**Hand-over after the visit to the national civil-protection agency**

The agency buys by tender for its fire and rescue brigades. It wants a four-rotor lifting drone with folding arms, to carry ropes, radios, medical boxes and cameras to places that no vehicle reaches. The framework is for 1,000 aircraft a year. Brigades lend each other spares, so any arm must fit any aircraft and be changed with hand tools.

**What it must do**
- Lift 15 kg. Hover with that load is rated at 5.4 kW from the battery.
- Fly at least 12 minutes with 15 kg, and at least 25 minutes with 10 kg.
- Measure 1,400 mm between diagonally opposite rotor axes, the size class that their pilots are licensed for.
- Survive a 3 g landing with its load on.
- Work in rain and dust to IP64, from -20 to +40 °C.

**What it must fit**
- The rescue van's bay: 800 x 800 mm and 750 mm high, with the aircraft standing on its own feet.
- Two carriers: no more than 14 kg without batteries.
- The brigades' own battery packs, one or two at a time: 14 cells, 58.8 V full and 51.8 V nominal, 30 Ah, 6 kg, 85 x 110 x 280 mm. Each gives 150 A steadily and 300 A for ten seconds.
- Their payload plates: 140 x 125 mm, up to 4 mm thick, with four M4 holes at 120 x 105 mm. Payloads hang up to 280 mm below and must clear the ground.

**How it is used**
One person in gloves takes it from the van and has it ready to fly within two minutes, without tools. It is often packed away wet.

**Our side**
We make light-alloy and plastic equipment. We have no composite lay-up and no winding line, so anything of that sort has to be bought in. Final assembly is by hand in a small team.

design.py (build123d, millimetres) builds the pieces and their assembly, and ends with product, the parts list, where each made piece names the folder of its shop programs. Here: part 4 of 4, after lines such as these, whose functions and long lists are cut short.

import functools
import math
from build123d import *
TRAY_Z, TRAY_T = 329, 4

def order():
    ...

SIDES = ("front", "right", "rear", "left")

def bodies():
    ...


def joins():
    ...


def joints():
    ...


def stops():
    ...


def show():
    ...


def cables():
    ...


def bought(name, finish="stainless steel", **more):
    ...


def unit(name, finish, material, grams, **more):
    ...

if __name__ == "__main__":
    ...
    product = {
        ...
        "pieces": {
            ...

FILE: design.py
            "Leg insert": unit("heat-set insert M4 x 8, 6.3 over the knurl, for a 5.6 hole", "brass", "brass", 1.1, threads=[{"male": False, "d": 4, "pitch": 0.7, "from": [0, 0, 0], "to": [0, 0, -8]}]),
            "Tray nut": bought("CLINCH M4"),
            "Hood stud": bought("STUD M3x12"),
            "Divider stud": bought("STUD M3x8"),
            "Payload stud": bought("STUD M4x15"),
            "Collar pin": bought("ISO2338 3x30"),
            "Leg washer": bought("ISO7089 M4"),
            "Stub bolt washer": bought("ISO7089 M5"),
            **{name: bought(f"ISO10511 M{d}") for name, d in (("Stub nut", 5), ("Pivot nut", 5), ("Leg nut", 4), ("Tee nut", 3), ("Hood nut", 3), ("Divider nut", 3))},
            # every screw in a metal thread goes in with thread locker; the clip screws only fill the holes for an optional transport clip
            **{name: bought(size) for name, size in (
                ("Canopy front screw", "ISO7380 M3x8"), ("Canopy rear screw", "ISO7380 M3x16"), ("Canopy end screw", "ISO7380 M3x8"), ("Board screw", "ISO4762 M3x8"), ("Stub bolt", "ISO4762 M5x65"), ("Hinge screw", "ISO7380 M3x8"),
                ("Clip screw", "TAPPING 2.9x9.5"), ("Pivot bolt", "ISO4762 M5x65"), ("Pinch screw", "ISO4762 M3x14"), ("Clamp screw", "ISO4762 M3x12"), ("Cover screw", "ISO7380 M3x8"),
                ("Controller board screw", "ISO7380 M2.5x8"), ("Lamp cap screw", "ISO10642 M3x6"), ("Lamp board screw", "TAPPING 2.2x6.5"), ("Base screw", "ISO7380 M4x10"),
                ("Shaft screw", "ISO7380 M4x10"), ("Blade bolt", "ISO7380 M5x25"), ("Leg screw", "ISO4762 M4x14"), ("Leg bolt", "ISO4762 M4x35"),
                ("Tee bolt", "ISO7380 M3x30"), ("Collar screw", "ISO4762 M3x16"), ("Deck screw", "ISO7380 M3x6"), ("Saddle screw", "ISO7380 M3x6"))},
            "Brace screw": bought("ISO7380 M3x16", "blackened steel"),
            "Brace nut": bought("ISO10511 M3", "blackened steel"),
            "Collar nut": bought("ISO10511 M3", "blackened steel"),
            "Key screw": bought("ISO4026 M4x4", "blackened steel"),
            "Hub screw": bought("ISO4762 M3x10", "blackened steel"),
        },
        "bodies": bodies(),
        "joins": joins(),
        "joints": joints(),
        "stops": stops(),
        # 27 inch propellers, each: 5.6 kg of thrust at 3,350 rpm, 8.1 kg at 4,000 rpm and 2.5 N m, 14.2 kg at 5,200 rpm and 4.5 N m
        # soft start: the controllers give 0.3 N m at most up to 1,000 rpm, so that no blade is thrown onto its stop
        "drives": [{"joint": f"{side} spin", "by": [f"Stator-{k + 1}", f"Magnet ring-{k + 1}"], "rated": 2.8, "peak": 5.2, "speed": 5200 * 6, "brake": False} for k, side in enumerate(SIDES)],
        # 15 kg of payload with one pack (34.6 kg, 2.7 N m a rotor in hover), or 10 kg with both (35.6 kg, 2.73 N m)
        "tools": [{"on": "Tray plate-1", "at": [0, 0, TRAY_Z - TRAY_T], "payload_kg": 15}],
        "balances": True,
        "carries": [{"on": ["Tray plate-1"], "newtons": 150}],
        # Rails
        #   51.8 V (58.8 V full), 109 A in loaded hover, 220 A peak: one 14S pack or two in parallel; each has two 6 AWG leads and a 180 A anti-spark plug, and can carry all of it
        #   51.8 V, 27 A (55 A peak) an arm: distribution board, XT60, a twisted 12 AWG pair through stub, hinge and tube to the controller board
        #   phases, 29 A rms at rated and 53 A rms at peak torque: six transistors lose 16 and 48 W, through two gap pads into the finned housing
        #   5 V 3 A and 12 V 3 A: the fused power module, by two leads from the distribution board
        #   12 V and 3.3 V in each pod: from the controller board's own converter
        # Loads
        #   each motor: three phase leads from its controller's bridge; no brake or encoder, the angle is found from the phase voltages
        #   each controller: a five-core lead (throttle, CAN pair, two grounds) from the hub; each lamp: two leads from its controller's 12 V, behind a fuse and a resistor
        #   flight controller (gyros, accelerometers, barometer, which the breather opens to the outside): 5 V from the power module; it feeds the hub and the satellite receiver with its compass
        #   radio and its fan: 12 V from the power module, data to the flight controller
        #   stop: disarming or the failsafe cuts all four bridges; pulling the battery plugs at the tail isolates the aircraft
        "cables": cables(),
        "order": order(),
        "show": show(),
        # IP64: body and controllers are sealed; hinges and motors drain, with potted stators, sealed bearings and a bung in each arm tube; the boards' conformal coat is no step here
        # load: 22 kg of packs and payload in a landing at 3 g
        "spec": {"grams": 25600, "volts": 58.8, "watts": 5400, "ip": 64, "loads": [{"on": "Tray plate-1", "newtons": 650, "way": [0, 0, -1], "at": [0, 0, TRAY_Z]}]},
    }
